We need a cordless electric kettle for ordinary European kitchens, about 200,000 a year, at an ex-works cost of around 14 euros. People like to watch the water, so it should be visible from every side, and the vessel has to stay clear after years of boiling and descaling. Make it hold at least 1.5 litres and boil a full load in under 6 minutes from an earthed 230 V socket. It has to live under a low shelf: at most 260 mm high on its base and 260 mm long, with a base no wider than 160 mm. Empty, base included, keep it under 1.4 kg.

It gets used one-handed, by left- and right-handers, so it must go back on its base facing any way. The thumb of the carrying hand should open the lid with no more than 10 N, and the lid should then open by itself to at least 70 degrees for the tap. Leave 25 mm for fingers along the whole grip. It must switch off at the boil and when run dry, and show from any side that it's heating. Scale mustn't reach the cup, and whatever stops it must come out for cleaning. Spare cord shouldn't lie on the worktop. IEC 60335-2-15 applies, and I want it to stay upright on a 10 degree slope, full or empty.

We mould plastics and press thin sheet metal. We have no glass shop, nobody on the line to match parts by hand, and no lab to approve switchgear of our own.

**Design reasoning**

**A clear vessel under a low shelf**

The vessel comes first. Clear plastic would suit our shop, but polycarbonate crazes and clouds in boiling water, and a steel jug with a window shows the water from one side only. So the wall is a borosilicate glass cylinder, bought blown and cut, 138 mm across with 2 mm walls.

A slimmer 120 mm body would also pass. It needs a 142 mm water column for 1.5 L, and with the heater below and the lid above it stands about 256 mm high. That leaves 4 mm under the limit, a higher centre of mass and a narrower stance. At 138 mm the bore is 134 mm, and a top mark 120.5 mm up the glass gives 1.71 L, necks and heater dish included. The kettle then stands 235 mm high.

Boiling that load from 20 C takes 1.71 x 4.19 x 80 = 573 kJ. At 1,850 W and an assumed 88% efficiency it takes 5.9 minutes, which leaves no reserve. I take 2,200 W: 4.9 minutes and 9.6 A, inside the rating of a common 13 A kettle control.

**Joining glass that isn't accurate**

The glass is open at both ends, with a heater dish below and a moulded collar above. Blown necks scatter. A squeezed ring 1.5 mm thick that works between 10 and 30% squeeze tolerates only 0.3 mm of variation, so it would need ground necks and a clamp. At 14 euros I won't pay for either, and nobody can match parts on the line. Instead, RTV silicone is cured in place. The bond line is nominally 1.5 mm and may run from 0.5 to 2.5 mm. Beads on the glass and the collar give the cured silicone something to key behind, and the PP collar is flamed and primed. The price is a curing jig, and a vessel that can't be taken apart.

The dish is drawn from 0.5 mm stainless 304. Steel spreads heat poorly, so a 2 mm aluminium disc, 104 mm across, is brazed between it and the ring element.

**Steam has to find the switch**

We can't approve our own contacts, so I buy a control with steam switch, dry-boil thermostats, thermal fuse and a round connector that seats at any angle. The steam switch could sit at the top, close to the steam, but then mains wires would climb the handle. I leave it under the heater and bring the steam down instead. A port in the collar feeds a 5 mm bore PP tube inside the handle's spine, with a silicone elbow above and a silicone nozzle below. The nozzle's floor falls toward a mouth taller than its bore, so that a drop doesn't shut it. Cheeks on the support ring and a slotted well in the bottom cover keep steam off the wiring and let condensate out.

The lever fits straight on the control's trip arm. It is 62.5 mm long from the pivot and swings 6 degrees, so its tip moves 6.5 mm.

**One thumb, one lid**

The button is in the handle but the lid's free edge is above the spout. A catch at the handle's end of the lid would sit only 13 mm from the hinge, and 0.2 mm of play there becomes 1.8 mm at the front. So the latch is a bolt right across the lid, and its nose catches 1.8 mm deep, 117 mm from the hinge. The button pushes a toggle. The toggle's finger rises into the lid and draws the bolt back, which frees the lid after about 2 mm of the button's 3 mm. A torsion spring lifts the lid and a bought rotary damper slows it, until its heel meets a step in the collar at 80 degrees. Toggle and latch are acetal, because they slide.

**Holding 2.9 kg by one side**

Full, everything weighs at most 1.2 + 1.7 = 2.9 kg, or 28 N. Held level, the jug pulls at the upper screws with 28 x 67 / 188 = 10 N, besides hanging its weight on them. Whether the collar's PP bosses and the silicone bear that hot for years isn't shown, and needs a loaded cycling test before release. The handle is glass-filled nylon, 28 mm wide. Its lower screws sit in slots with 0.7 mm of float each way, since the glass's length varies. The grip leans outward, so the finger gap grows from 28 mm at the top to 39 mm at its open end. A PP cover closes the hollow grip under a 0.5 mm steel trim.

**Steel where it shows**

The upper band is drawn, because it turns over the rim; the pressed spout is welded to it. The lower band is only a cylinder, so it is rolled from strip and welded behind the spine. Thin skins over mouldings cost less than thick steel, but each moulding needs 0.45 mm of slip a side inside its band. At 200,000 a year, moulds with slides pay for themselves in the collar, handle, handle cover, support ring, lid liner and lever. The bottom cover and base halves do without slides.

Between glass and lower band sits a fluted polycarbonate ring, of which 3.5 mm shows. Two blue LEDs, wired across the element, shine into a prism on it, and a V-shaped window sends the light both ways round. The board is still drawn bare: the LEDs and what limits their current aren't in the model yet.

A PP frame moulded round stainless gauze clips in behind the spout and pulls out by a tab.

**The base**

Base shell and underside are flame-retardant PP, with a steel band trapped between them. A 14 mm wide channel underneath takes two turns of the 6.5 mm cord, about 0.6 m of the 0.75 m.

Three feet stand steady on any table, but I estimate that about 5 N on the button would tip the empty kettle between two of them, less than the button needs. Three skids between the feet, 0.2 mm clear of the table, raise that to an estimated 13 N.

**Order of assembly**

1. Weld the studs to the dish, braze disc and element under it, and weld spout to upper band.
2. Build the lid with its latch, and hinge it in the collar.
3. Bond heater, collar, upper band and light ring to the glass in the jig, then leak-test.
4. Add support ring with LED board, lower band and steam duct.
5. Hook the handle in by its toggle, screw it on, and close it with button, cover and trim.
6. Fit control, leads, lever and bottom cover.
7. Set the jug on its base, which is built beforehand, then test earth, insulation, dry running and a full boil.

**Check against the brief**

- Capacity: met, 1.71 L. Visible from every side: met, over 137 mm of glass, though the 28 mm spine hides a strip at the back.
- Clear after years: borosilicate glass resists both boiling water and descaling acid.
- Boil under 6 minutes: 4.9 by calculation, to be timed.
- Size: met, 235 mm high, about 234 mm long, base 140 mm, inside 260, 260 and 160.
- Mass: met, about 1.2 kg of the 1.4 allowed.
- Any direction on the base: met by the round connector.
- Button force: about 6 N estimated, to be tested. Lid: 80 degrees at its stop, to be tested with weak springs.
- Finger room: met, 29 mm just below the arm's rounded corners and more further down.
- Slope: about 15 degrees estimated for the empty kettle, which the handle pulls off centre, and more for the full one, whose water stands on the axis; both to be tested.
- Switching off at the boil and when dry, and IEC 60335-2-15: to be tested.
- Heating light: to be tested once the LEDs and their current limiter are designed in. It will be brightest near the LEDs.
- Scale: the filter comes out, but its gauze is drawn with 1.7 mm openings, which let smaller flakes through. A finer one has to be specified; what passes that gauze is to be tested.
- Spare cord: met, 0.6 m of the 0.75 m winds up underneath.
- Cost: not costed. As-blown glass, thin steel skins and one bought control serve it, but the parts list has to be priced against the 14 euros.

Some weak spots stay open. Aluminium brazed to steel expands unequally and needs cycling tests. The thin handle trim may dent from a sideways knock of about 35 N. The hinge pin is shut in by the upper band, so it can't be replaced. The lower handle screws need a slanted driver. The lower band and light ring can be put in the wrong way, so the line needs a check there until keyed fixtures refuse them.

design.py (build123d, millimetres) builds the pieces and their assembly, and ends with product, the parts list, where each made piece names the folder of its shop programs. Its other words: bodies: what moves as one, the first standing still; joins: how the copies of a body hold; joints: a tree, each at 0 in the pose drawn; after: joints that move first; holds_by: the pair that keeps a setting, or hand, or load; lifts_off: kept on by its weight, or free to be pulled out; stops: copies that meet at the end of a range; followers: pushed along until they touch; springs: their two ends; cables: drawn only; order: each copy with the way it comes from, and how far; show: about six seconds of the product at work; comes_out: pulls right out; in_place: wound, tied or threaded where it sits; carries: the load of its use; yearly: how many are made in a year; spec: the ratings, loads, sizes and flows of such a product; turn: leaves its place by turning; aside: pushed off its place meanwhile. Part 1 of 2:

FILE: design.py
"""Cordless glass kettle, 1.7 L, 230 V, 2200 W."""
from math import cos, radians, sin, tan

from build123d import *


R = 69  # the jug's radius
WALL, SHEET, PLAY = 2, 0.5, 0.2
SLIP = 0.45  # a side, between large mouldings and the steel bands
DRAFT = 0.6  # on ribs, bosses and bores
BOSS, PILOT, PP_PILOT, CLEAR = 6, 2.4, 2.2, 3.2  # for 2.9 tapping screws
SMALL_BOSS, SMALL_PILOT, SMALL_CLEAR = 5, 1.8, 2.5  # for 2.2 tapping screws

# Power base, heights from the table
BASE_R, FOOT_H, BASE_LOW, BASE_HIGH, DECK = 70, 1.5, 3, 15, 17
FEET = PolarLocations(64, 3, 100)
FOOT_PEG, SKIDS = (8, 3), PolarLocations(62, 3, 40)
BASE_SCREWS, BASE_SCREW_Z = PolarLocations(34, 3, 30), 4.5
POST_D, POST_H, CONTACT_Z, EAR_Z = 20, 13, 5, 10  # the 360 degree connector
CONNECTOR, CONNECTOR_SCREWS, CONNECTOR_TABS = Rot(0, 0, -120), GridLocations(38, 0, 2, 1), (-7, 0, 7)
CLAMP_SCREWS, CLAMP_Y, CLAMP_Z, CORD_D, CORD_BITE = GridLocations(16, 0, 2, 1), 33, 7.7, 6.5, 1
CORD_NOTCH_W, CORD_NOTCH_TOP, CORD_HUB, CORD_RIM, CORD_ROOF = 7, 9, 44, 58, 10  # spare cord winds between hub and rim
CORD_TABS, CORD_TAB_TOP = PolarLocations(CORD_HUB + 4, 6), 2.8
TAB_WINDOW = (9.2, 8, DECK, CORD_TAB_TOP)
BUSH_Y, BUSH_W, BUSH_L, BUSH_TOP = 62.8, 10, 14, 10.5

# Foot of the jug, heights from its underside
JUG = Pos(0, 0, DECK)
BAND_LOW, BAND_HIGH, RING_TOP, FLUTES, FLUTE_R, FLUTE_H = 4, 38, 41.5, 200, 1.6, 2.7
COVER_SCREWS, COVER_SCREW_Z = PolarLocations(25, 3), 3
COVER_RIBS, SLEEVE_R = PolarLocations(46, 6, 30), 17  # the control's sleeve shows through the cover
FLOOR, SEAT, SEAL_R, DISH_TOP = 31.5, 33, 66, 40
DIFFUSER_R, DIFFUSER_T, STUD_HOLE = 52, 2, 5.5
HEATER_Z = FLOOR - SHEET - DIFFUSER_T
ELEMENT_R, ELEMENT_H, ELEMENT_END = 42, 8, 42
STUDS = [*PolarLocations(29, 3, 60), Rot(0, 0, 140) * Pos(30, 0)]  # the last is for earth
ELEMENT_TABS = [Rot(0, 0, side * ELEMENT_END) * Pos(ELEMENT_R, -5 * side, -13.5) for side in (1, -1)]  # their tips
CONTROL_TABS = [Rot(0, 0, a) * Pos(25.5, 0, 18) for a in (90, 270, 160)]  # switched live, neutral, earth
SWITCH_W, SWITCH_Z, WELL_X = 24, 15, 41  # the steam switch, and the wet well round its end
CHEEK_Y = SWITCH_W / 2 + PLAY + WALL / 2
BOND, BOND_NOTCH = Rot(0, 0, 165) * Pos(R - SHEET, 0, 9), (8, 4, -6, 2)  # the lower band's earth point
SHELF, SHELF_R = SEAT - SHEET - WALL, 57.5  # the support ring's flange
SKIRT_R, RING_BORE_R = R - SHEET - SLIP, SEAL_R + SHEET + PLAY
LED_ANGLE = -36
LED_R, LED_SPREAD, PRISM_Z, PRISM_NOTCH = 62, 3.2, 29.7, (16, 14.5, SEAT, 29.2)
BOARD_Z, BOARD_T, BOARD_RADII, BOARD_ARC = 18, 1.6, (52, 65), (-66, 14.5)
BOARD_SCREWS = [Rot(0, 0, a) * Pos(60.5, 0) for a in (10.5, -62)]
BOARD_ROWS = (62, 55)  # live, neutral
BOARD_PADS = [Rot(0, 0, -52) * Pos(r, 0) for r in BOARD_ROWS]
PIVOT_X, PIVOT_Z, PIVOT_R, BLADE, LEVER_THROW = 44, 24.5, 3.2, 4.4, 6  # the control's trip arm
LEVER_L, LEVER_W, LEVER_H, LEVER_DROOP = 62.5, 21, 7.5, 2.5
LEVER_ROOT, SOCKET, SOCKET_W, LEVER_SCREW_X = 33.5, (9, 19), BLADE + 0.1, 14  # from the pivot
LOW_SCREW_Z, PAD_X = 12.5, 65
FLOAT = 0.7  # each way at the spine's foot, for the scatter of the glass's length
SILL = LOW_SCREW_Z + BOSS / 2 + FLOAT + PLAY
LOW_WINDOW = [(-4.5, SILL, 1), (11.6, SILL, 1), (11.6, 30.5, 1), (-4.5, 30.5, 1)]  # for lever and steam nozzle
BAND_WINDOW = [(-10.5, 8.6, 2), (11.6, 8.6, 2), (11.6, 30.5, 2), (-10.5, 30.5, 2)]  # for these and the handle's bosses

# Glass, heights from its lower edge
SEAL_T, SEAL_H, SEAL_BORE_R, NECK_H, GLASS_WALL = 1.5, 7, 62.3, 7.5, 2  # the bond line SEAL_T may run from 0.5 to 2.5
BEAD, BEAD_H, LOCK, LOCK_Z = 1, 2.8, 0.7, 5  # the cured silicone keys behind the beads of glass and collar
GLASS_H, TICKS = 151, (14.5, 71, 107, 120.5)  # one cup, 1.0, 1.5 and 1.7 L

# Head of the jug, heights from its rim
HEIGHT = 233
RIM, JUG_H = Pos(0, 0, HEIGHT), HEIGHT - DECK
UPPER_BAND_H, RIM_ROUND, OPENING_R, LID_R, LID_PROUD, LID_CROWN, CROWN_R = 37.5, 2, 56.5, 55.5, 1, 1, 36
SPOUT_TIP, SPOUT_TOP, SPOUT_LEAN, SPOUT_NOSE, SPOUT_BLEND = -89, -3, 36, 12, 4
SPOUT_EDGE = [(-95, SPOUT_TOP), (-55, SPOUT_TOP, 3), (-71, -37), (-95, -37)]
POUR_WINDOW = [(-19, -8.3, 2), (-19, -12.5, 2), (-6, -27, 2), (6, -27, 2), (19, -12.5, 2), (19, -8.3, 2)]
PORT_D, PORT_Z = 25, -19  # the port lets bosses, toggle and steam elbow through the band
COLLAR_LOW, BAND_OPENING_R = SHEET - UPPER_BAND_H, OPENING_R + 1  # the latch rides on the collar, clear of the steel
LEDGE, MOUTH, MOUTH_X = -8, (100, 72), 3  # the lid's seat and the filling hole in it
BAY_X, FILTER_X, BAY_DEPTH, BAY_LOW, BAY_Z, BAY_H, POUR_BAY_W = 54, 59.5, 14, -29, -15.7, 23, 54
BAYS = ((0, 45, BAY_X), (180, POUR_BAY_W, FILTER_X))  # angle, width and wall of the handle's and the spout's bay
GLASS_STOPS = [Rot(0, 0, a) * Pos(SEAL_R - SEAL_T, 0) for a in (60, 120, 240, 300)]
FILTER_Z, FILTER_W, FILTER_H, FILTER_RIM, FILTER_T, MESH_Z, MESH_T = -19.6, 40, 15, 1.8, 2.4, 1.1, 0.2
CLIP_Y, CLIP_W, CLIP_ROOT, CLIP_CREST, CLIP_TIP = 24.4, 5, 5, -2.3, -4.2
HINGE_X, HINGE_Z, TONGUE_W, HEEL, STOP_X, LID_OPEN = 60, -4.5, 30, 1.5, 3.5, 80
HINGE_NOTCH = [(x, side * (TONGUE_W / 2 + 0.4)) for x, side in ((51, -1), (65, -1), (65, 1), (51, 1))]
PIN_D, PIN_L, HINGE_ROOM, LID_ROUND = 2.5, 61, 22, 1.75
TRAY, TRAY_T, LID_RIBS = -6, 1.5, (5.55, 13, 32)  # the floor inside the lid, and its ribs each side
TRAY_R, TRAY_STEP = LID_R - 3.5, -0.5  # the step cores out the liner's bead
LID_WIRE, COIL_R, COILS, COIL_Y, LEG, LEG_ANGLE = 0.9, 2.25, 11, -4.5, 5.5, 8.5  # torsion spring
DAMPER_Y, DAMPER_D, DAMPER_L, ROTOR_D, ROTOR_T = 1.9, 6, 6.8, 4, 1.8
LATCH_W, LATCH_BITE, LATCH_TRAVEL, LATCH_END, LATCH_BAR, NOSE_TOP, POST_X = 9, 1.8, 3.2, 50, 2.5, -2.7, 1.5
NOSE_W, NOSE_L, NOSE_RAMP, NOSE_LEAD = 6, 5, 2.5, 0.5  # the lead-ins of the latch's nose
TAIL_TOP = -3.4  # the latch's tail passes under the tongue even when the toggle lifts it
LATCH_SPRING, LATCH_SPRING_Z = dict(wire=0.4, outer=4.5, fitted_length=14), -3.6
KEEPER_Z, KEEPER = -4.35, (13, 6.7)  # the collar's boss that the latch shoots into
FINGER_X, FINGER_TOP, FINGER_SLOT = 47, -5.8, (9, 3.8)  # the toggle reaches up into the lid here
TOGGLE_ROOM_Z, TOGGLE_ROOM = -18.5, (4.2, 16.8, BAY_X + WALL, FINGER_X - 4.6)
TUBE_Y, TUBE_X, TUBE_END, TUBE_TOP, TUBE_LOW, TUBE_D, TUBE_BORE = 7.5, 72.5, 52, -22, 24.5, 6, 5
ELBOW_D, ELBOW_H, ELBOW_FLOOR, ELBOW_GRIP, NOZZLE_FALL = 7.2, 13, 4, 0.6, 4
TUBE_L = JUG_H + TUBE_TOP - TUBE_LOW - 2 * ELBOW_FLOOR - FLOAT

# Handle, heights from the rim
HANDLE_W = 28
SPINE_X, SPINE_FOOT, ARM_TOP, ARM_LOW, GRIP_END = 79, -208, -2.5, -29, -127
BACK_X, GRIP_DEPTH, GRIP_LEAN, SPINE_BEND, GRIP_BEND = 130.5, 26, 6.5, 5.5, 7
GRIP_RIBS = (-55, -80, -105)
TRIM_X, TRIM_END, TRIM_H, TRIM_BEND, TRIM_ARCH = 73.5, -124.5, 6, 6, 50
TRIM_Z = ARM_TOP - TRIM_H
TRIM_TABS, TAB_W, TAB_L = (24, 54, 110, 175), 5, 1.3  # along the trim's edge
TOE_DEPTH, TOE_W, SNAP_Z, LUG_X, GRIP_SCREW_X, GRIP_BOSS_TOP = 2.4, 14, -13, 86, 137, -116  # these hold the cover
COVER_X = TRIM_X + 0.5  # the cover ends short of the trim, to leave room for its gate's vestige
LEVER_SLOT_Z, LEVER_SLOT = -191.2, (LEVER_W + 1.2, 13.6, 72.7, SPINE_X + 1)
SCREW_Y, TOP_SCREW_Z, LAND_X, SPINE_DRAIN = 7, -15, 67, (4, 4, R - 1, R + 3)
BUTTON_X, BUTTON_L, BUTTON_W, BUTTON_TRAVEL = 101.5, 21, 14, 3
BUTTON_LUG, GUIDE_LOW = 1.5, -15.5
TOGGLE_X, TOGGLE_Z, TOGGLE_W, TOGGLE_SWING, CRADLE_Y, TRUNNION = 83.5, -23, 3, 10, 2.6, 2.5
TOGGLE_ARM, TOGGLE_RISE, CRADLE_TOP = BUTTON_X - TOGGLE_X, BUTTON_TRAVEL / 2, TOGGLE_Z + (TRUNNION + PLAY) / 2
SPRING_X, SPRING_Z, PEG_D, PEG_TOP = 106.5, -26.5, 3.6, -19
BUTTON_SPRING = dict(wire=0.6, outer=5.5, fitted_length=23)

CUT, KEEP = Mode.SUBTRACT, Mode.INTERSECT
UP = (Align.CENTER, Align.CENTER, Align.MIN)


def lean(depth):
    return abs(depth) * tan(radians(DRAFT))


class Outline(BaseSketchObject):
    """A polygon; a third number rounds that corner."""

    def __init__(self, *points, mode=Mode.ADD):
        with BuildSketch() as s:
            Polygon(*[p[:2] for p in points])
            for x, y, radius in (p for p in points if len(p) == 3):
                fillet(s.vertices().sort_by_distance((x, y, 0))[0], radius)
        super().__init__(s.sketch, mode=mode)


class Crown(BaseSketchObject):
    """A section of the handle: leaning sides from foot up, and an arched top."""

    def __init__(self, width, foot, top, arch, corner, side_angle, mode=Mode.ADD):
        with BuildSketch() as s:
            with Locations((0, foot)):
                Trapezoid(width, top - foot + 1, 90 - side_angle, align=(Align.CENTER, Align.MIN))
            with Locations((0, top - arch)):
                Circle(arch, mode=KEEP)
            fillet(s.vertices().group_by(Axis.Y)[-1], corner)
        super().__init__(s.sketch, mode=mode)


class Turned(BasePartObject):
    """An outline of (radius, height) revolved about z."""

    def __init__(self, *points, arc=(0, 360), mode=Mode.ADD):
        with BuildPart() as p:
            with BuildSketch(Plane.XZ.rotated((0, 0, arc[0]))):
                Outline(*points)
            revolve(revolution_arc=arc[1] - arc[0])
        super().__init__(p.part, mode=mode)


class Rod(BasePartObject):
    """A cylinder between two heights."""

    def __init__(self, d, low, high, mode=Mode.ADD):
        super().__init__(Solid.make_cylinder(d / 2, high - low, Plane.XY.offset(low)), mode=mode)


class Post(BasePartObject):
    """A round boss or bore that narrows by the draft from root to tip."""

    def __init__(self, d, root, tip, mode=Mode.ADD):
        plane = Plane((0, 0, root), (1, 0, 0), (0, 0, tip - root))
        super().__init__(Solid.make_cone(d / 2, d / 2 - lean(tip - root), abs(tip - root), plane), mode=mode)


class Rib(BasePartObject):
    """An oblong rib or pocket that narrows by the draft from root to tip."""

    def __init__(self, x, y, root, tip, mode=Mode.ADD):
        a = lean(tip - root)
        wedge = Solid.make_wedge(x, abs(tip - root), y, a, a, x - a, y - a, Plane((-x / 2, 0, -y / 2)))
        super().__init__(Pos(0, 0, root) * Rot(90 if tip > root else -90, 0, 0) * wedge, mode=mode)


def across(z, *ys):
    """Places whose z axis is the kettle's x axis."""
    return Locations(*[Plane.YZ.location * Pos(y, z) for y in ys])


# ---- Power base

def make_base_shell():
    hole, skirt = POST_D / 2 + PLAY, BASE_R - SHEET - SLIP
    with BuildPart() as p:
        Turned((hole, BASE_HIGH), (skirt - WALL, BASE_HIGH, 0.5), (skirt - WALL + 0.15, BASE_LOW), (skirt - 0.15, BASE_LOW),
               (skirt, BASE_HIGH), (BASE_R, BASE_HIGH), (BASE_R, DECK, 1.2),
               (hole + 2, DECK), (hole + 0.8, DECK + 1.2), (hole, DECK + 1.2))  # a kerb keeps drips off the connector
        with BASE_SCREWS:
            Post(BOSS, BASE_HIGH, BASE_SCREW_Z + WALL)
            Post(PP_PILOT, BASE_SCREW_Z + WALL, BASE_HIGH + 0.5, CUT)
        with Locations(*[CONNECTOR * s for s in CONNECTOR_SCREWS]):
            Post(SMALL_BOSS, BASE_HIGH, EAR_Z)
            Post(SMALL_PILOT, EAR_Z, BASE_HIGH + 0.5, CUT)
        with Locations(*[Pos(0, CLAMP_Y) * s for s in CLAMP_SCREWS]):
            Post(BOSS, BASE_HIGH, CLAMP_Z)
            Post(PP_PILOT, CLAMP_Z, BASE_HIGH + 0.8, CUT)
        with Locations((0, CLAMP_Y)), GridLocations(0, 2.6, 1, 2):  # these bite the cord's sheath and tie the bosses
            Rib(13.4, 1.3, BASE_HIGH, EAR_Z + CORD_D / 2 - CORD_BITE)
        with Locations((0, skirt)):  # way out for the cord
            Rib(BUSH_W + 2 * PLAY, 6, BASE_LOW, BUSH_TOP + PLAY, CUT)
    return p.part


def make_base_underside():
    hub, rim, roof, t = CORD_HUB, CORD_RIM, CORD_ROOF, BASE_LOW - FOOT_H
    with BuildPart() as p:
        Turned((0, FOOT_H), (hub, FOOT_H, 2), (hub + 0.2, roof, 0.8), (rim - 0.2, roof, 0.8), (rim, FOOT_H, 2),
               (BASE_R, FOOT_H, 0.6), (BASE_R, BASE_LOW), (rim + t, BASE_LOW, 0.8), (rim + t - 0.2, roof + t, 2),
               (hub - t + 0.2, roof + t, 2), (hub - t, BASE_LOW, 0.8), (0, BASE_LOW))
        with BASE_SCREWS:
            Post(9.5, BASE_LOW, BASE_SCREW_Z + WALL)
            Post(6.5, FOOT_H, BASE_SCREW_Z, CUT)
            Rod(CLEAR, 0, DECK, CUT)
        with Locations((0, hub)):  # the cord is threaded in here before it is wired
            Rib(CORD_NOTCH_W, 14, 0, DECK, CUT)
        with Locations((0, BUSH_Y)):  # this arch leads the cord through the band, and keys the band
            Rib(BUSH_W, BUSH_L, BASE_LOW, BUSH_TOP)
            Rib(CORD_NOTCH_W, BUSH_L + WALL, 0, CORD_NOTCH_TOP, CUT)
        with CORD_TABS:  # the cord is pressed past these tabs, which keep it in
            Rib(*TAB_WINDOW, CUT)
            with Locations((-1.5, 0)):
                Rib(11, 7, CORD_TAB_TOP, FOOT_H)
        with SKIDS:  # just clear of the table; they take a push on button or lever between two feet
            Rib(3, 14, FOOT_H, PLAY)
        Rod(3, 0, BASE_LOW, CUT)  # drain
        with BuildSketch():
            with FEET:
                SlotOverall(*FOOT_PEG, rotation=90)
        extrude(amount=BASE_LOW, mode=CUT)
    return p.part


def make_base_band():
    with BuildPart() as p:
        Rod(2 * BASE_R, BASE_LOW, BASE_HIGH)
        Rod(2 * (BASE_R - SHEET), BASE_LOW, BASE_HIGH, CUT)
        with BuildSketch(Plane.XZ):  # notch over the cord's arch
            RectangleRounded(BUSH_W + 2 * SHEET, 2 * (BUSH_TOP + SHEET), 1)
        extrude(amount=-BASE_R - 1, mode=CUT)
    return p.part


def make_foot():
    t = BASE_LOW - FOOT_H
    with BuildPart() as p:
        with BuildSketch():
            RectangleRounded(9, 13, 1.5)
        extrude(amount=-FOOT_H)
        with BuildSketch():  # neck and barbed head
            SlotOverall(*FOOT_PEG, rotation=90)
        extrude(amount=t)
        with BuildSketch(Plane.XY.offset(t)):
            SlotOverall(*[size + 1.2 for size in FOOT_PEG], rotation=90)
        extrude(amount=t)
        chamfer(p.edges().group_by(Axis.Z)[-1], 1)
    return p.part


def make_cord_clamp():
    cord = EAR_Z - CLAMP_Z
    with BuildPart() as p:
        with BuildSketch():
            SlotOverall(23, 7)
        extrude(amount=-WALL)
        Rib(9.4, 6, 0, cord)
        Rib(9.4, 6, -WALL, -2 * WALL)
        with Locations(Pos(0, 0, cord) * Rot(90, 0, 0)):
            Rod(CORD_D, -4, 4, CUT)
        with CLAMP_SCREWS:
            Rod(CLEAR, -WALL, 0, CUT)
    return p.part


def make_base_connector():  # sold with the control
    top, contact = DECK + POST_H, DECK + CONTACT_Z
    with BuildPart() as p:
        Turned((0, 7), (14, 7), (14, BASE_HIGH), (POST_D / 2, BASE_HIGH), (POST_D / 2, top, 2), (6.8, top), (6.8, contact),
               (5.2, contact), (5.2, top), (1.8, top), (1.8, contact - 1), (0, contact - 1))
        with BuildSketch(Plane.XY.offset(EAR_Z)):
            SlotOverall(45, 7)
            with CONNECTOR_SCREWS:
                Circle(SMALL_CLEAR / 2, mode=CUT)
        extrude(amount=-WALL)
        with Locations(*[(x, 16.5, EAR_Z) for x in CONNECTOR_TABS]):  # IEC 61210 tabs 4.8 x 0.8, 8 free
            Box(0.8, 11, 4.8)
    return p.part


def make_plug():  # CEE 7/7: 4.8 pins at 19 centres
    with BuildPart() as p:  # without its earth clips
        Turned((0, 0), (5, 0), (6.5, 15), (15, 22, 5), (16, 32), (18.3, 32), (18.3, 50, 1), (0, 50))
        with GridLocations(19, 0, 2, 1):
            Turned((0, 50), (2.4, 50), (2.4, 69, 2), (0, 69))
    return p.part


# ---- Vessel and heater

def make_glass():
    bead, t = SEAL_R - SEAL_T, GLASS_WALL
    neck = bead - BEAD
    end = [(R, NECK_H, 3), (neck, NECK_H, 1), (neck, BEAD_H + 1.5, 1), (bead, BEAD_H, 1), (bead, 0, 0.5), (neck - t, 0, 0.5),
           (neck - t, NECK_H + t, 3), (R - t, NECK_H + t, 1)]  # a beaded neck
    with BuildPart() as p:
        Turned(*end, *[(r, GLASS_H - z, radius) for r, z, radius in reversed(end)])
        with Locations(*[(0, 0, z) for z in TICKS]):
            Turned((R - 0.2, -0.4), (R + 1, -0.4), (R + 1, 0.4), (R - 0.2, 0.4), arc=(-93.5, -86.5), mode=CUT)
    return p.part


def make_glass_seal():
    """The cured silicone that bonds dish and light ring to the glass and fills the gutter between them"""
    with BuildPart() as p:
        Turned((SEAL_BORE_R, SEAT), (SEAL_R, SEAT, 1.5), (SEAL_R, DISH_TOP), (RING_BORE_R + 0.1, DISH_TOP), (RING_BORE_R + 0.1, RING_TOP),
               (R - 0.2, RING_TOP), (R - 0.8, RING_TOP + 2), (SEAL_BORE_R, RING_TOP + 1))
        with Locations((0, 0, SEAT + SEAL_T)):
            add(make_glass(), mode=CUT)
    return p.part


def dish_face(out):
    """The dish's wet face from the axis to the rim, or the face that lies so far outside it."""
    r = SEAL_R + out
    return [(0, FLOOR - out), (53.5 + out / 4, FLOOR - out, 2 + out), (56.5 + out / 4, SEAT - out, 2.5 - out), (r, SEAT - out, 1.5 + out), (r, DISH_TOP)]


def make_heater_dish():
    with BuildPart() as p:
        Turned(*dish_face(SHEET), *reversed(dish_face(0)))
    return p.part


def make_diffuser():
    with BuildPart() as p:
        Rod(2 * DIFFUSER_R, 0, DIFFUSER_T)
        with Locations(*STUDS):
            Hole(STUD_HOLE / 2)
    return p.part


def make_element():
    with BuildPart() as p:
        Turned((ELEMENT_R - 5, 0), (ELEMENT_R - 3.5, -ELEMENT_H, 3), (ELEMENT_R + 3.5, -ELEMENT_H, 3), (ELEMENT_R + 5, 0),
               arc=(ELEMENT_END, 360 - ELEMENT_END))
        for tab, side in zip(ELEMENT_TABS, (1, -1)):  # IEC 61210 tabs 4.8 x 0.8 hang from the lead rods, to be plugged from below
            with Locations(tab):
                Box(4.8, 0.8, 10.5, align=UP)
            with Locations(tab * Pos(0, 0, 9) * Rot(-90 * side, 0, 0)):
                Rod(2.5, 0, 6)
    return p.part

def make_control():
    socket, roof = POST_D / 2 + PLAY, POST_H + 0.5
    with BuildPart() as p:
        Turned((0, CONTACT_Z - 1), (1.5, CONTACT_Z - 1), (1.5, roof), (5.6, roof), (5.6, CONTACT_Z), (6.4, CONTACT_Z), (6.4, roof),
               (socket, roof), (socket, 3), (13, 0.5), (SLEEVE_R, 0.5), (SLEEVE_R, 6), (22, 6), (22, HEATER_Z - 1), (0, HEATER_Z - 1))
        with GridLocations(0, 24, 1, 2):  # dry-boil bimetals
            Rod(14, HEATER_Z - 1, HEATER_Z)
        with BuildSketch(Plane.XY.offset(HEATER_Z)):
            with Locations(*STUDS[:3]):
                with Locations((-4, 0)):
                    SlotOverall(16, 8)
                Circle(1.7, mode=CUT)
        extrude(amount=-WALL)
        with COVER_SCREWS:
            Rod(8, COVER_SCREW_Z + WALL, 17)
            Rod(2.3, 0, 14, CUT)
        with Locations(*CONTROL_TABS):
            Box(8, 4.8, 0.8)
        with Locations((TUBE_END - 17, 0, SWITCH_Z)):  # steam switch
            Box(32, SWITCH_W, 13.5, align=UP)
        with Locations((TUBE_END - 3, TUBE_Y, SWITCH_Z)):  # its bimetal stands in this recess, facing the nozzle
            Box(4, 7, 12.5, align=UP, mode=CUT)
        pivot = Plane(Pos(PIVOT_X, 0, PIVOT_Z) * Rot(0, LEVER_DROOP, 0) * Plane.XZ.location)
        with BuildSketch(pivot):
            Circle(PIVOT_R + PLAY)
            for angle in (0, LEVER_THROW):
                Rectangle(10, BLADE, angle, (Align.MIN, Align.CENTER))
        extrude(amount=BLADE / 2 + PLAY, both=True, mode=CUT)
    return p.part


def make_trip_arm():
    with BuildPart() as p:
        with BuildSketch(Plane.XZ):
            Circle(PIVOT_R)
            Rectangle(SOCKET[0], BLADE, align=(Align.MIN, Align.CENTER))
        extrude(amount=BLADE / 2, both=True)
        with across(0, 0):  # a solid square seat for the lever
            Rib(BLADE, BLADE, *SOCKET)
        with Locations((LEVER_SCREW_X, 0)):
            Hole(SMALL_PILOT / 2)
    return p.part


def make_lever():
    low, root = -LEVER_H / 2, LEVER_ROOT
    with BuildPart() as p:
        with BuildSketch(Plane.XY.offset(low)) as paddle:
            Outline((root, -LEVER_W / 2, 2), (LEVER_L, -LEVER_W / 2, 8), (LEVER_L, LEVER_W / 2, 8), (root, LEVER_W / 2, 2))
        extrude(amount=LEVER_H, taper=1)
        fillet(p.edges().group_by(Axis.Z)[-1], 1.5)
        fillet(p.edges().group_by(Axis.Z)[0], 0.8)
        with Locations((LEVER_L - 10, 0, -low)):  # finger ring
            Turned((3, 0), (4.3, 0), (4.1, 0.6), (3.2, 0.6))
        with BuildSketch(Plane.XY.offset(low)):
            add(paddle.sketch_local)
            offset(amount=-1.7)
        extrude(amount=LEVER_H - WALL, taper=1, mode=CUT)
        with Locations((SOCKET[0] + 12.8, 0)):  # stem with its socket for the trip arm
            Rib(25.6, 6.9, low, 3.6)
        with Locations((SOCKET[1] + 8, 0)):
            Rib(12, 3.5, low, 1.8, CUT)
        with Locations(((root + LEVER_L) / 2, 0)), GridLocations(0, 5.2, 1, 2):  # the stem's walls run on as ribs
            Rib(LEVER_L - root - WALL, 1.4, WALL, low + PLAY)
        with across(0, 0):
            Rib(SOCKET_W, SOCKET_W, *SOCKET, CUT)
        with Locations((LEVER_SCREW_X, 0)):
            Hole(SMALL_CLEAR / 2)
    return p.part


def ring_openings():
    """The support ring's window, and its slots and land for the handle"""
    with BuildPart() as p:
        with BuildSketch(Plane.YZ.offset(PAD_X - 1)):
            Outline(*LOW_WINDOW)
            with Locations((-SCREW_Y, LOW_SCREW_Z), (SCREW_Y, LOW_SCREW_Z)):
                SlotCenterToCenter(2 * FLOAT, CLEAR, 90)
        extrude(amount=30)
        with BuildSketch(Plane.YZ.offset(LAND_X)):
            with Locations((0, LOW_SCREW_Z)):
                Rectangle(HANDLE_W, BOSS + 2 * (FLOAT + PLAY))
        extrude(amount=30)
    return p.part


def make_support_ring():
    top, out = SHELF + WALL, SKIRT_R
    with BuildPart() as p:
        Turned((out - WALL, BAND_LOW), (out, BAND_LOW), (out - 0.3, top), (SHELF_R, top), (SHELF_R, SHELF), (out - WALL - 0.3, SHELF))
        with Locations((PAD_X + 0.75 - lean(SHELF - LOW_SCREW_Z), 0)):  # flat for the screw heads
            Rib(1.5, 20, SHELF, LOW_SCREW_Z - 4.5)
        with Locations((WELL_X + 13, -CHEEK_Y), (WELL_X + 13, CHEEK_Y)):  # cheeks wall the steam in, and key the ring to the switch
            Rib(24, WALL, SHELF, BAND_LOW)
        Rod(2 * DIFFUSER_R + WALL, HEATER_Z - SHEET, SHELF, CUT)
        add(ring_openings(), mode=CUT)
        with Locations(BOND):  # lets the earth lead through to the lower band
            Rib(*BOND_NOTCH, CUT)
        with Locations(Rot(0, 0, LED_ANGLE)):
            with Locations((LED_R, 0)):  # keys the light ring by its prism
                Rib(*PRISM_NOTCH, CUT)
            with Locations(*BOARD_SCREWS):
                Post(SMALL_BOSS, SHELF, BOARD_Z + BOARD_T)
                Post(SMALL_PILOT, BOARD_Z + BOARD_T, SHELF, CUT)
    return p.part


def make_led_board():
    inner, outer = BOARD_RADII
    with BuildPart() as p:
        Turned((inner, 0), (outer, 0), (outer, BOARD_T), (inner, BOARD_T), arc=BOARD_ARC)
        with Locations(*BOARD_SCREWS):
            Hole(SMALL_CLEAR / 2)
    return p.part


def splitter():
    """A V-shaped window over the prism: its faces turn the two beams along the ring, one each way"""
    with BuildPart() as p:
        with BuildSketch(Plane.YZ.rotated((0, 0, LED_ANGLE)).offset(LED_R + 3)):
            Outline((0, SEAT - SHEET), (5.2, SEAT - SHEET + 5.2), (-5.2, SEAT - SHEET + 5.2))
        extrude(amount=R)
    return p.part


def make_light_ring():
    inner, skirt, out, low = RING_BORE_R, SKIRT_R, R + 0.3, SHELF + WALL
    with BuildPart() as p:
        Turned((inner, low), (skirt - 0.1, low), (skirt, BAND_HIGH), (out, BAND_HIGH), (out, RING_TOP, 0.4), (inner + 0.1, RING_TOP))
        with BuildSketch(Plane.XY.offset(BAND_HIGH)):
            with PolarLocations(out + FLUTE_R - 0.2, FLUTES, 180 / FLUTES):
                Circle(FLUTE_R)
        extrude(amount=FLUTE_H, mode=CUT)
        # The prism over the LEDs: two faces at 45 degrees lead their light round the dish's rim
        Turned((LED_R - 1, PRISM_Z), (skirt - 2.5, PRISM_Z), (skirt - 0.1, low - 0.4), (skirt - 0.1, low), (inner + 0.3, low + 1.2),
               (inner - 1.3, low - 0.4), (LED_R + 1, low - 0.4), (LED_R - 1, PRISM_Z + 0.4), arc=(LED_ANGLE - 5.8, LED_ANGLE + 5.8))
        add(splitter(), mode=CUT)
    return p.part


def make_lower_band():
    with BuildPart() as p:
        Rod(2 * R, BAND_LOW, BAND_HIGH)
        Rod(2 * (R - SHEET), BAND_LOW, BAND_HIGH, CUT)
        with BuildSketch(Plane.YZ):
            Outline(*BAND_WINDOW)
        extrude(amount=R, mode=CUT)
    return p.part


def make_bottom_cover():
    hole, lip, low, side = SLEEVE_R + PLAY, SKIRT_R - WALL - 0.3, 0.5, CHEEK_Y + 1.6
    with BuildPart() as p:
        Turned((hole, low), (64, low), (65, 1.5), (R, 1.5, 1), (R, BAND_LOW), (lip, BAND_LOW), (lip - 0.1, 7), (lip - 1.5, 7),
               (lip - 1.6, low + WALL, 1), (hole, low + WALL))
        with COVER_RIBS:  # ribs, and pads to stand on
            Rib(37.6, 1.1, WALL, 5.5)
            with Locations((14, 0)):
                Post(5, low, 0)
        with COVER_SCREWS:
            Post(10, WALL, COVER_SCREW_Z + WALL)
            Post(6.5, 0, COVER_SCREW_Z, CUT)
            Rod(CLEAR, 0, 10, CUT)
        # The steam well takes the support ring's cheeks, and so holds the handle's foot; slots vent and drain it
        with Locations((lip - 1, 0)):
            Rib(8, 2 * side, 8, BAND_LOW, CUT)
        with Locations((WELL_X + 11.2, -side), (WELL_X + 11.2, side)):
            Rib(22.4, 1.4, WALL, SWITCH_Z - PLAY)
        with Locations((WELL_X, 0)):
            Rib(1.4, 2 * side + 1.4, WALL, SWITCH_Z - PLAY)
        with BuildSketch():
            with Locations((WELL_X + 9, 0)), GridLocations(0, TUBE_Y, 1, 3):
                SlotOverall(14, 3)
        extrude(amount=low + WALL, mode=CUT)
    return p.part


def make_steam_tube():  # trapped between the floors of elbow and nozzle
    with BuildPart() as p:
        Rod(TUBE_D, 0, TUBE_L)
        Hole(TUBE_BORE / 2)
    return p.part


def tube_socket():
    with BuildPart() as p:
        Turned((0, -ELBOW_D / 2), (ELBOW_D / 2, -ELBOW_D / 2, 2), (ELBOW_D / 2, ELBOW_H), (0, ELBOW_H))
    return p.part


def socket_bore():
    with BuildPart() as p:
        Rod(TUBE_BORE + 0.1, -TUBE_BORE / 2 - 0.1, ELBOW_FLOOR)
        Rod(TUBE_D - ELBOW_GRIP, ELBOW_FLOOR, ELBOW_H)
    return p.part


def make_steam_elbow():
    reach, barb = TUBE_X - TUBE_END, TUBE_X - BAY_X
    with BuildPart() as p:
        add(tube_socket())
        with Locations(Rot(0, -90, 0)):  # its barb snaps behind the collar's wall
            Turned((0, 0), (ELBOW_D / 2 - 0.1, 0), (ELBOW_D / 2, barb), (ELBOW_D / 2 + 0.3, barb), (TUBE_D / 2, reach), (0, reach))
            Rod(TUBE_BORE, 0, reach, CUT)
        add(socket_bore(), mode=CUT)
    return p.part


def nozzle_form(width):
    with BuildPart() as p:
        for x, fall in ((0, 0), (TUBE_END - TUBE_X, NOZZLE_FALL)):
            with BuildSketch(Plane.YZ.offset(x)), Locations((0, -fall / 2)):
                RectangleRounded(width, width + fall, width / 2 - 1)
        loft(ruled=True)
    return p.part


def make_steam_nozzle():
    """Its floor falls to an open mouth too tall for a drop to shut"""
    with BuildPart() as p:
        add([tube_socket(), nozzle_form(TUBE_BORE + 1.6)])
        add([socket_bore(), nozzle_form(TUBE_BORE)], mode=CUT)
    return p.part


# ---- Head and lid

def band_face(inset):
    """The upper band's outer face before it is pierced, or the face that lies inset under it."""
    return [(0, -inset), (R - inset, -inset, RIM_ROUND - inset), (R - inset, -UPPER_BAND_H)]


def make_upper_band():
    with BuildPart() as p:
        Turned(*band_face(0), *reversed(band_face(SHEET)))
        with BuildSketch():
            Circle(BAND_OPENING_R)
            Outline(*HINGE_NOTCH)
        extrude(amount=-SHEET, mode=CUT)
        with BuildSketch(Plane.YZ):
            Outline(*POUR_WINDOW)
        extrude(amount=-R - 1, mode=CUT)
        with across(PORT_Z, 0):
            Rod(PORT_D, 0, R + 1, CUT)
    return p.part


def spout_form(inset):
    """The beak blended into the band's round: the spout's outer face, or the one that lies inset behind it."""
    ridge = Plane(Pos(SPOUT_TIP, 0, SPOUT_TOP) * Rot(0, -SPOUT_LEAN, 0))
    flank = radians(51)
    apex = SPOUT_NOSE - (SPOUT_NOSE - inset) / sin(flank)
    with BuildPart() as p:
        with BuildSketch(ridge):
            Outline((apex, 0, SPOUT_NOSE - inset), (apex + 50, -50 * tan(flank)), (apex + 50, 50 * tan(flank)))
        extrude(amount=70, both=True)
        Rod(2 * (R + SHEET - inset), -60, 20)
        with Locations((-75, 0, -20)):
            Box(50, 110, 40, mode=KEEP)
        fillet([e for e in p.edges() if e.geom_type in (GeomType.ELLIPSE, GeomType.BSPLINE) and -39 < e.center().Z < -1],
               SPOUT_BLEND + inset)
    return p.part


def make_spout():
    with BuildPart() as p:
        add(spout_form(0))
        with BuildSketch(Plane.XZ):
            Outline(*SPOUT_EDGE)
        extrude(amount=R, both=True, mode=KEEP)
        add(spout_form(SHEET), mode=CUT)
    return p.part


def pin_hole():
    """Half of the hinge pin's hole; the upper band shuts both ends"""
    with BuildPart() as p:
        Post(PIN_D + 0.15 + 2 * lean(R - TONGUE_W / 2), R, TONGUE_W / 2)
    return p.part


def collar_seat():
    """The collar's bore round the neck of the glass"""
    bead = SEAL_R - LOCK
    return [(bead, BAY_LOW), (SEAL_R - lean(LOCK_Z), BAY_LOW - LOCK), (SEAL_R, BAY_LOW - LOCK_Z), (bead, BAY_LOW - SEAL_H, 0.5), (SEAL_R, COLLAR_LOW)]


def make_collar():
    under, wall_x = -SHEET - WALL, BAY_X + WALL
    stop_z = HINGE_Z + (STOP_X * cos(radians(LID_OPEN)) - HEEL) / sin(radians(LID_OPEN))
    with BuildPart() as p:
        Turned((R, COLLAR_LOW), (R, -SHEET), (OPENING_R, -SHEET), (OPENING_R, under), (SEAL_R - LOCK - 0.3, under, 1), *collar_seat())
        with Locations(*GLASS_STOPS):
            Rib(5, 1.6, under, BAY_LOW)
        for angle, width, x in BAYS:
            with Locations(Rot(0, 0, angle)):
                with Locations((x + BAY_DEPTH / 2, 0)):
                    Rib(BAY_DEPTH, width, under, BAY_LOW)
                with across(BAY_Z, 0):
                    Rib(width - 3, BAY_H, R + 1, x + WALL, CUT)
        with across(LEDGE + 2.5, 0):  # hinge housing
            Rib(TONGUE_W + 7.5, 8.8, BAY_X + 1, R)
        with Locations((HINGE_X, 0)), GridLocations(0, PIN_L - 8, 1, 2):  # sleeves shut the pin's hole off from the steam
            Rib(5.4, 10, under, HINGE_Z - 2.7)
        with across(KEEPER_Z, 0):
            Rib(*KEEPER, -FILTER_X, -R)
        with Locations((0.5 - FILTER_X, 0)):
            Rib(3, KEEPER[0], under, LEDGE - WALL)
        Turned((0, -SHEET), (SKIRT_R, -SHEET, RIM_ROUND - SHEET), (SKIRT_R, COLLAR_LOW), (0, COLLAR_LOW), mode=KEEP)
        Post(2 * (OPENING_R + WALL), -SHEET, LEDGE - WALL)  # the lid's well
        Post(2 * OPENING_R, -SHEET, LEDGE, CUT)
        with BuildSketch(Plane((MOUTH_X, 0, LEDGE))):  # the wide ledge in front keeps poured water from the lid's joint
            SlotOverall(*MOUTH, rotation=90)
        extrude(amount=-WALL, mode=CUT)
        with across(KEEPER_Z, 0):
            Rib(LATCH_W + 1.2, KEEPER[1] - 2.8, -R, 1 - OPENING_R, CUT)
        with Locations((HINGE_X - 2, 0)):  # the hinge's pocket; its step stops the open lid
            Rib(15, TONGUE_W + 0.7, 0, stop_z, CUT)
            Rib(2 * (STOP_X + 2), TONGUE_W + 0.7 - 2 * lean(stop_z), stop_z, LEDGE, CUT)
        with BuildSketch(Plane.XZ):  # the step leans so that the heel lies flat on it
            x = HINGE_X + STOP_X
            Outline((x, stop_z), (x + 2.2, stop_z - 0.5), (x + 2.2, stop_z + 2.2 / tan(radians(LID_OPEN))))
        extrude(amount=TONGUE_W / 2 + 1, both=True)
        with Locations((HINGE_X, 0, HINGE_Z)), Locations(Plane.XZ, Plane.ZX):
            add(pin_hole(), mode=CUT)
        with Locations((FINGER_X + 1, 0)):  # the toggle's room is shut off from the steam, and opens in a kerb outside the lid's seat
            Rib(15, TOGGLE_ROOM[0] + 3.6, LEDGE - WALL, BAY_LOW)
        with Locations((FINGER_X, 0)):
            Rib(*[size + WALL for size in FINGER_SLOT], LEDGE, TRAY - SHEET)
            Rib(*FINGER_SLOT, TRAY, LEDGE - 3, CUT)
        with across(TOGGLE_ROOM_Z, 0):
            Rib(*TOGGLE_ROOM, CUT)
        with across(TOP_SCREW_Z, -SCREW_Y, SCREW_Y):
            Post(BOSS + PLAY, wall_x, LAND_X)
        with across(TOP_SCREW_Z + 4.3, -SCREW_Y, SCREW_Y):  # webs lead the handle's load into the hinge housing and the bay's sides
            Rib(WALL, 4, wall_x, LAND_X - 0.5)
        with across(TOP_SCREW_Z, -15.5, 15.5):
            Rib(12.4, WALL, wall_x, LAND_X - 3)
        with across(TOP_SCREW_Z, -SCREW_Y, SCREW_Y):
            Post(PP_PILOT, LAND_X, wall_x, CUT)
        with across(TUBE_TOP, TUBE_Y):
            Rod(ELBOW_D - ELBOW_GRIP, BAY_X - 1, wall_x, CUT)
        with BuildSketch(Plane.YZ.offset(-FILTER_X - WALL)):
            with Locations((0, FILTER_Z)):
                RectangleRounded(FILTER_W, FILTER_H, 1)
                Rectangle(2 * CLIP_Y + PLAY, CLIP_W + PLAY)
        extrude(amount=3, mode=CUT)
    return p.part


def make_collar_seal():
    """The cured silicone that bonds collar and band to the glass, and seals the spout's bay to the band"""
    bore, lap = R - SHEET, PORT_Z - PORT_D / 2 - SHEET
    with BuildPart() as p:
        Turned((SKIRT_R, lap), (bore, lap), (bore, -RIM_ROUND), (SKIRT_R, -RIM_ROUND))
        with BuildSketch(Plane.YZ):
            with Locations((0, BAY_Z)):
                Rectangle(POUR_BAY_W + 4, UPPER_BAND_H)
                Rectangle(POUR_BAY_W - 3, BAY_H, mode=CUT)
            with Locations((0, KEEPER_Z)):
                Rectangle(*KEEPER)
        extrude(amount=-R, mode=KEEP)
        Turned((SEAL_BORE_R, BAY_LOW), *collar_seat(), (SKIRT_R, COLLAR_LOW), (SKIRT_R, lap), (bore, lap), (bore, -UPPER_BAND_H),
               (bore - 1, -UPPER_BAND_H - 2), (SEAL_BORE_R, -UPPER_BAND_H - 1))
        with Locations((0, 0, SEAT + SEAL_T - JUG_H)):
            add(make_glass(), mode=CUT)
    return p.part


def make_filter_mesh():
    with BuildPart() as p:
        with BuildSketch():
            Rectangle(FILTER_W + WALL, FILTER_H + WALL)
            with GridLocations(FILTER_W / 2 + 1, 0, 2, 1), GridLocations(2.1, 2.1, 9, 7):  # the weave
                Rectangle(1.7, 1.7, mode=CUT)
        extrude(amount=MESH_T)
    return p.part


def make_filter_frame():
    y, post, top = CLIP_Y, FILTER_W / 2 + FILTER_RIM - 1.4, CLIP_ROOT + 1.3
    with BuildPart() as p:
        with BuildSketch(Plane.XZ):  # clips, ramped both ways so that it pulls out
            Outline((post, FILTER_T), (post + 1.4, FILTER_T), (post + 1.5, CLIP_ROOT), (y - 1.5, CLIP_ROOT), (y - 1.4, CLIP_TIP),
                    (y - 0.9, CLIP_TIP), (y + 0.8, CLIP_CREST), (y, -1.8), (y - 0.1, top), (post + 0.1, top))
            mirror(about=Plane.YZ)
        extrude(amount=CLIP_W, both=True)
        with BuildSketch(Plane.YZ):  # their tips are pointed, to find the slots
            Outline((0, CLIP_TIP), (1, CLIP_TIP), (CLIP_W / 2, CLIP_CREST), (CLIP_W / 2 - 0.1, top), (0, top))
            mirror(about=Plane.YZ)
        extrude(amount=FILTER_W, both=True, mode=KEEP)
        with BuildSketch():
            Rectangle(FILTER_W + 2 * FILTER_RIM, FILTER_H + 2 * FILTER_RIM)
            Rectangle(FILTER_W, FILTER_H, mode=CUT)
        extrude(amount=FILTER_T)
        Rib(1.8, FILTER_H + WALL, 0, 14)  # finger tab
        with Locations((0, 0, MESH_Z)):
            add(make_filter_mesh(), mode=CUT)
    return p.part


def lid_face(inset, closed=True):
    """The lid's crowned top and its rim, or the face that lies inset under it."""
    r, bend = LID_R - inset, LID_ROUND - inset
    rim = [(r, 0.41 * inset - 2.5, bend), (LID_R - 0.6 - 0.7 * inset, 0.7 * inset - 3.1)] if closed else [(r, -3.3)]
    return [(0, LID_CROWN - inset), (CROWN_R, LID_CROWN - inset, 300), (r, -inset, bend), *rim]


def lid_hollow():
    """The room under the skin, less the ribs that carry it and guide the latch"""
    with BuildPart() as p:  # rim and ribs are as thick as the floor, so that the seat stays flat
        Turned((0, TRAY), (TRAY_R - 0.1, TRAY), (TRAY_R, TRAY_STEP, 1), (TRAY_R + TRAY_T, TRAY_STEP), (TRAY_R + TRAY_T + 0.1, 3), (0, 3))
        with Locations(*[(0, side * y) for y in LID_RIBS for side in (1, -1)]):
            Rib(2 * R, TRAY_T, TRAY, 3, CUT)
        with GridLocations(0, R + 2 * LID_RIBS[0], 1, 2):  # cross ribs, from the latch's guide to the rim
            Rib(TRAY_T, R, TRAY, 3, CUT)
    return p.part


def latch_passage():
    """Lets the toggle's finger in, and the latch's end under the tongue"""
    with BuildPart() as p, Locations((FINGER_X + 0.7, 0)):
        Rib(13.2, LATCH_W + 0.5, LEDGE, NOSE_TOP + 0.3)
    return p.part

def make_lid_liner():
    top, under, skirt = LID_PROUD - SHEET - HINGE_Z, TRAY - TRAY_T, LID_R - 2
    with BuildPart() as p:
        with Locations((0, 0, LID_PROUD)):
            Turned(*lid_face(SHEET), (skirt, -3), (skirt - 0.1, under - LID_PROUD, 0.8), (0, under - LID_PROUD))
        add(lid_hollow(), mode=CUT)
        with BuildSketch(Plane((MOUTH_X, 0, under))):  # this rib seats round the filling hole
            SlotOverall(*[size + 3.8 for size in MOUTH], rotation=90)
            SlotOverall(*[size + 1 for size in MOUTH], rotation=90, mode=CUT)
        extrude(amount=LEDGE - under)
        Post(4, under, LEDGE)  # pad for the sprue, free over the hole
        with BuildSketch(Plane.XZ), Locations((HINGE_X, HINGE_Z)):  # tongue and knuckles; the heel is the open stop
            Circle(3.2)
            Outline((-9.6, top), (-9.7, under - HINGE_Z), (0, under - HINGE_Z), (HEEL, 0), (HEEL, top))
            Circle((PIN_D + PLAY) / 2, mode=CUT)
        extrude(amount=TONGUE_W / 2, both=True)
        with Locations((HINGE_X - 1.2, 0, HINGE_Z)):  # room for spring and damper; it keys the rotor
            Rib(10, HINGE_ROOM, -4, DAMPER_D / 2 + 0.3, CUT)
            with Locations((-1.5, COIL_Y - COILS / 2)):  # pad for the spring's leg
                Rib(7.4, 3.2, 4, COIL_R + LID_WIRE / 2)
        add(latch_passage(), mode=CUT)
        with Locations((-skirt, 0)):  # way out for the latch's nose
            Rib(8, LATCH_W + 0.6, 3, TRAY, CUT)
        Rib(2 * POST_X, 4, TRAY, LID_PROUD + LID_CROWN - SHEET)  # seat of the latch's spring, and its two stops
        with Locations((POST_X + LATCH_BAR + LATCH_TRAVEL + 1, 0)):
            Rib(2, 4, TRAY, NOSE_TOP)
    return p.part


def make_latch():
    """A bolt right across the lid: its nose catches in the collar above the spout, and the toggle pulls its last bar"""
    tip, top, seat = -OPENING_R - LATCH_BITE, LID_PROUD - SHEET, -POST_X - LATCH_SPRING["fitted_length"]
    with BuildPart() as p:
        with BuildSketch(Plane.XZ):
            Outline((tip + NOSE_RAMP, TRAY), (LATCH_END, TRAY), (LATCH_END - 0.1, TAIL_TOP), (LATCH_END - 3.5, TAIL_TOP), (LATCH_END - 5, top),
                    (tip + 8, top), (tip + 6.3, NOSE_TOP), (tip + NOSE_LEAD, NOSE_TOP), (tip, NOSE_TOP - NOSE_LEAD), (tip, TRAY + NOSE_RAMP))
        extrude(amount=LATCH_W, both=True)
        with BuildSketch(Plane.XY.offset(TRAY)):  # both ends narrow, to find the keeper and the passage under the tongue
            Outline((tip - 1, 0), (LATCH_END + 1, 0), (LATCH_END + 1, LATCH_W / 2 - 1), (LATCH_END - 2, LATCH_W / 2),
                    (tip + NOSE_L, LATCH_W / 2), (tip - 1, NOSE_W / 2))
            mirror(about=Plane.XZ)
        extrude(amount=top - TRAY, taper=DRAFT, mode=KEEP)
        for front, rear in ((tip + 6, seat - WALL), (seat, POST_X), (POST_X + LATCH_BAR, LATCH_END - LATCH_BAR)):
            with Locations(((front + rear) / 2, 0)):
                Rib(rear - front + 2 * lean(top - TRAY), LATCH_W - 3.8, top, TRAY, CUT)
        with across(LATCH_SPRING_Z, 0):  # peg for the spring
            Rod(3.2, seat - 1, seat + 2.5)
    return p.part


def make_lid_skin(closed=True):
    """Its skirt is closed under the liner's bead after fitting."""
    with BuildPart() as p:
        Turned(*lid_face(0, closed), *reversed(lid_face(SHEET, closed)))
        with BuildSketch():
            Outline(*HINGE_NOTCH)
        extrude(amount=5, both=True, mode=CUT)
    return p.part


def make_lid_spring():
    half = (COILS + 0.5) / 2
    with BuildPart() as p:
        Rod(2 * COIL_R + LID_WIRE, -half - 0.5, half + 0.5)
        Hole(COIL_R - LID_WIRE / 2)
        with Locations((0, COIL_R, half), Rot(0, 0, LEG_ANGLE) * Pos(0, -COIL_R, -half)), Locations(Rot(0, -90, 0)):
            Rod(LID_WIRE, 0.3, LEG)
    return p.part


def make_damper():  # its foot keys it in the hinge's pocket
    with BuildPart() as p:
        with BuildSketch(Plane.XZ):
            Circle(DAMPER_D / 2)
            with Locations((STOP_X - 0.1, LEDGE - HINGE_Z)):
                Rectangle(8.5, 1.8, align=(Align.MAX, Align.MIN))
            Circle(ROTOR_D / 2 + 0.05, mode=CUT)
        extrude(amount=-DAMPER_L)
    return p.part


def make_damper_rotor():
    top = DAMPER_D / 2 + 0.25
    with BuildPart() as p:
        with BuildSketch(Plane.XZ.offset(-DAMPER_L - PLAY)):
            Outline((-6.1, top), (-6.1, -1), (HEEL, -1), (HEEL, top))
        extrude(amount=-ROTOR_T)
        with Locations(Plane.ZX):
            Rod(ROTOR_D, 0, DAMPER_L + PLAY + ROTOR_T)
            Hole(PIN_D / 2 + 0.1)
    return p.part


# ---- Handle and lid release

def back(z, depth):
    """The point at height z that lies so deep under the back of the grip."""
    return BACK_X + (ARM_TOP - z) * tan(radians(GRIP_LEAN)) - depth / cos(radians(GRIP_LEAN)), z


def trim_path():
    with BuildLine(Plane.XZ) as path:
        FilletPolyline((60, TRIM_Z), back(TRIM_Z, TRIM_H), back(GRIP_END - 22, TRIM_H), radius=TRIM_BEND)
    return path.wire()


def trim_form(inset, foot=0):
    """All that lies inset under the trim's outer face, down to foot above its edge."""
    with BuildPart() as p:
        with BuildSketch(Plane(trim_path() @ 0, (0, 1, 0), (1, 0, 0))):
            Crown(HANDLE_W - 2 * (inset + foot * tan(radians(5))), foot, TRIM_H - inset, TRIM_ARCH - inset, max(1.5 - inset, 0.8), 5)
        sweep(path=trim_path())
    return p.part


def trim_span(gap):
    """A block from end to end of the trim, gap longer at both."""
    with BuildPart() as p:
        with BuildSketch(Plane.XZ):
            Outline((TRIM_X - gap - 0.1, 0), (TRIM_X - gap, TRIM_Z, 2), (SPINE_X, TRIM_Z), (SPINE_X + 0.3, -37),
                    (100, TRIM_END - gap + 0.4), (160, TRIM_END - gap - 0.2), (160, 0))
        extrude(amount=HANDLE_W, both=True)
    return p.part


def handle_form(width, wall, side_angle):
    """Spine, arm and grip swept round the finger opening."""
    with BuildPart() as p:
        with BuildLine(Plane.XZ):
            FilletPolyline((SPINE_X, SPINE_FOOT), (SPINE_X, ARM_LOW), back(ARM_LOW, GRIP_DEPTH), back(GRIP_END - 8, GRIP_DEPTH),
                           radius=(SPINE_BEND, GRIP_BEND))
        with BuildSketch(Plane((SPINE_X, 0, SPINE_FOOT), (0, -1, 0), (0, 0, 1))):
            Crown(width, -32, -wall, 70 - wall, 6.5 - wall, side_angle)
        sweep()
    return p.part


def spine_channel():
    """The room for the steam tube, open toward the glass"""
    with BuildPart() as p:
        with BuildSketch(Plane.XZ):
            Outline((60, SPINE_FOOT + 1.8), (SPINE_X - 1.9, SPINE_FOOT + WALL), (SPINE_X - 1.9, TRIM_Z - WALL), (60, TRIM_Z - 1.8))
        extrude(amount=HANDLE_W, both=True)
        add(handle_form(HANDLE_W - 3.2, WALL, 2), mode=KEEP)
    return p.part


def grip_hollow():
    """The room under the handle cover, less what stands in it"""
    with BuildPart() as p:
        add(handle_form(HANDLE_W - 3.2, WALL, 2))
        add(trim_span(PLAY), mode=KEEP)
        with Locations((TOGGLE_X - 1, -CRADLE_Y), (TOGGLE_X - 1, CRADLE_Y)):
            Rib(9, 1.8, ARM_LOW - WALL, CRADLE_TOP, CUT)
        with Locations((LUG_X + 0.9, 0)), GridLocations(0, HANDLE_W - 2 * WALL, 1, 2):  # the cover's lugs stand in front of these
            Rib(1.8, 4.2, ARM_LOW, TRIM_Z, CUT)
        with Locations((SPRING_X, 0)):  # seat and peg of the button spring
            Rib(6.5, 1.4, SPRING_Z - 8, SPRING_Z, CUT)
            Post(PEG_D, SPRING_Z - 8, PEG_TOP, CUT)
        with Locations((SPINE_X, 0)), GridLocations(0, HANDLE_W - 2 * WALL, 1, 2), Locations(Rot(0, 0, 45)):  # gussets at the arm's root
            Rib(3.4, 3.4, ARM_LOW - SPINE_BEND, TRIM_Z, CUT)
        for z in GRIP_RIBS:
            with across(z, 0):
                Rib(HANDLE_W, 1.4, back(z, GRIP_DEPTH)[0], back(z, TRIM_H + 3)[0], CUT)
    return p.part


def make_handle():
    with BuildPart() as p:
        with BuildSketch(Plane.XZ):
            Outline((60, SPINE_FOOT), back(SPINE_FOOT, TRIM_H), (*back(TRIM_Z, TRIM_H), TRIM_BEND), (60, TRIM_Z))
        extrude(amount=HANDLE_W, both=True)
        add(handle_form(HANDLE_W, 0, 0), mode=KEEP)
        add(trim_form(0) - trim_span(PLAY))  # nose and end cap, flush with the trim
        with Locations((BACK_X, 0, GRIP_END - 30)):
            Box(60, 60, 30, align=UP, mode=CUT)
        fillet(p.edges().filter_by_position(Axis.Z, GRIP_END - 0.1, GRIP_END + 0.1).filter_by(Plane.XY), 1.2)
        fillet(p.edges().group_by(Axis.Z)[0], 2.5)
        with Locations(Rot(0, 0, 180)):  # bears on the bands, and clears glass and light ring
            Rod(2 * R + 0.1, SPINE_FOOT, 0, CUT)
            Rod(2 * R + 1, BAND_HIGH - JUG_H - FLOAT, -UPPER_BAND_H, CUT)
        with across(SPINE_FOOT + 1, 0):  # drains the spine
            Rib(*SPINE_DRAIN, CUT)
        with across(LEVER_SLOT_Z, 0):
            Rib(*LEVER_SLOT, CUT)
        add([grip_hollow(), spine_channel()], mode=CUT)
        with across(TRIM_Z, 0):  # cores the nose out
            Rib(22, 6, LAND_X, TRIM_X - WALL - PLAY, CUT)
        with across(TOP_SCREW_Z + 3.8, -SCREW_Y, SCREW_Y):  # webs tie the upper bosses to the nose
            Rib(3.6, 3.2, SPINE_X - 1.9, TRIM_X - WALL - PLAY - 0.5)
        for z, d, end in ((LOW_SCREW_Z - JUG_H, PILOT, SPINE_X - 2.5), (TOP_SCREW_Z, CLEAR + PLAY, SPINE_X + 1)):
            with across(z, -SCREW_Y, SCREW_Y):  # screw bosses reach through the bands
                Post(BOSS + PLAY, SPINE_X - 1.9, LAND_X)
                Post(d, LAND_X, end, CUT)
        with across(TUBE_LOW + ELBOW_H - 2 - JUG_H, TUBE_Y - ELBOW_D / 2 - 1.2):  # keeps the nozzle off the lever
            Rib(1.4, 6, SPINE_X - 1.9, R + 1)
        with across(SNAP_Z - 6.5, 0):  # window for the toggle and the cover's hook
            Rib(7.4, 13, SPINE_X - WALL - PLAY, SPINE_X + 0.3, CUT)
        with BuildSketch(Plane.XZ):  # the toggle's bearings
            with Locations((TOGGLE_X, TOGGLE_Z + 2)):
                SlotCenterToCenter(4, TRUNNION + PLAY, 90)
        extrude(amount=CRADLE_Y + 1, both=True, mode=CUT)
        with Locations((back(TRIM_END, TOE_DEPTH)[0], 0)):  # takes the cover's toe and drains the grip
            Rib(1.8, TOE_W + 2 * PLAY, GRIP_END, TRIM_END, CUT)
        with Locations(Pos(GRIP_SCREW_X, 0, GRIP_END) * Rot(180, 0, 0)):
            CounterSinkHole(CLEAR / 2, 2.9, 3, 90)
    return p.part


def button_outline(gap):
    x, y = BUTTON_L / 2 + gap, BUTTON_W / 2 + gap
    return (-x, -y, 6.5 + gap), (x, -y, 2.5 + gap), (x, y, 2.5 + gap), (-x, y, 6.5 + gap)
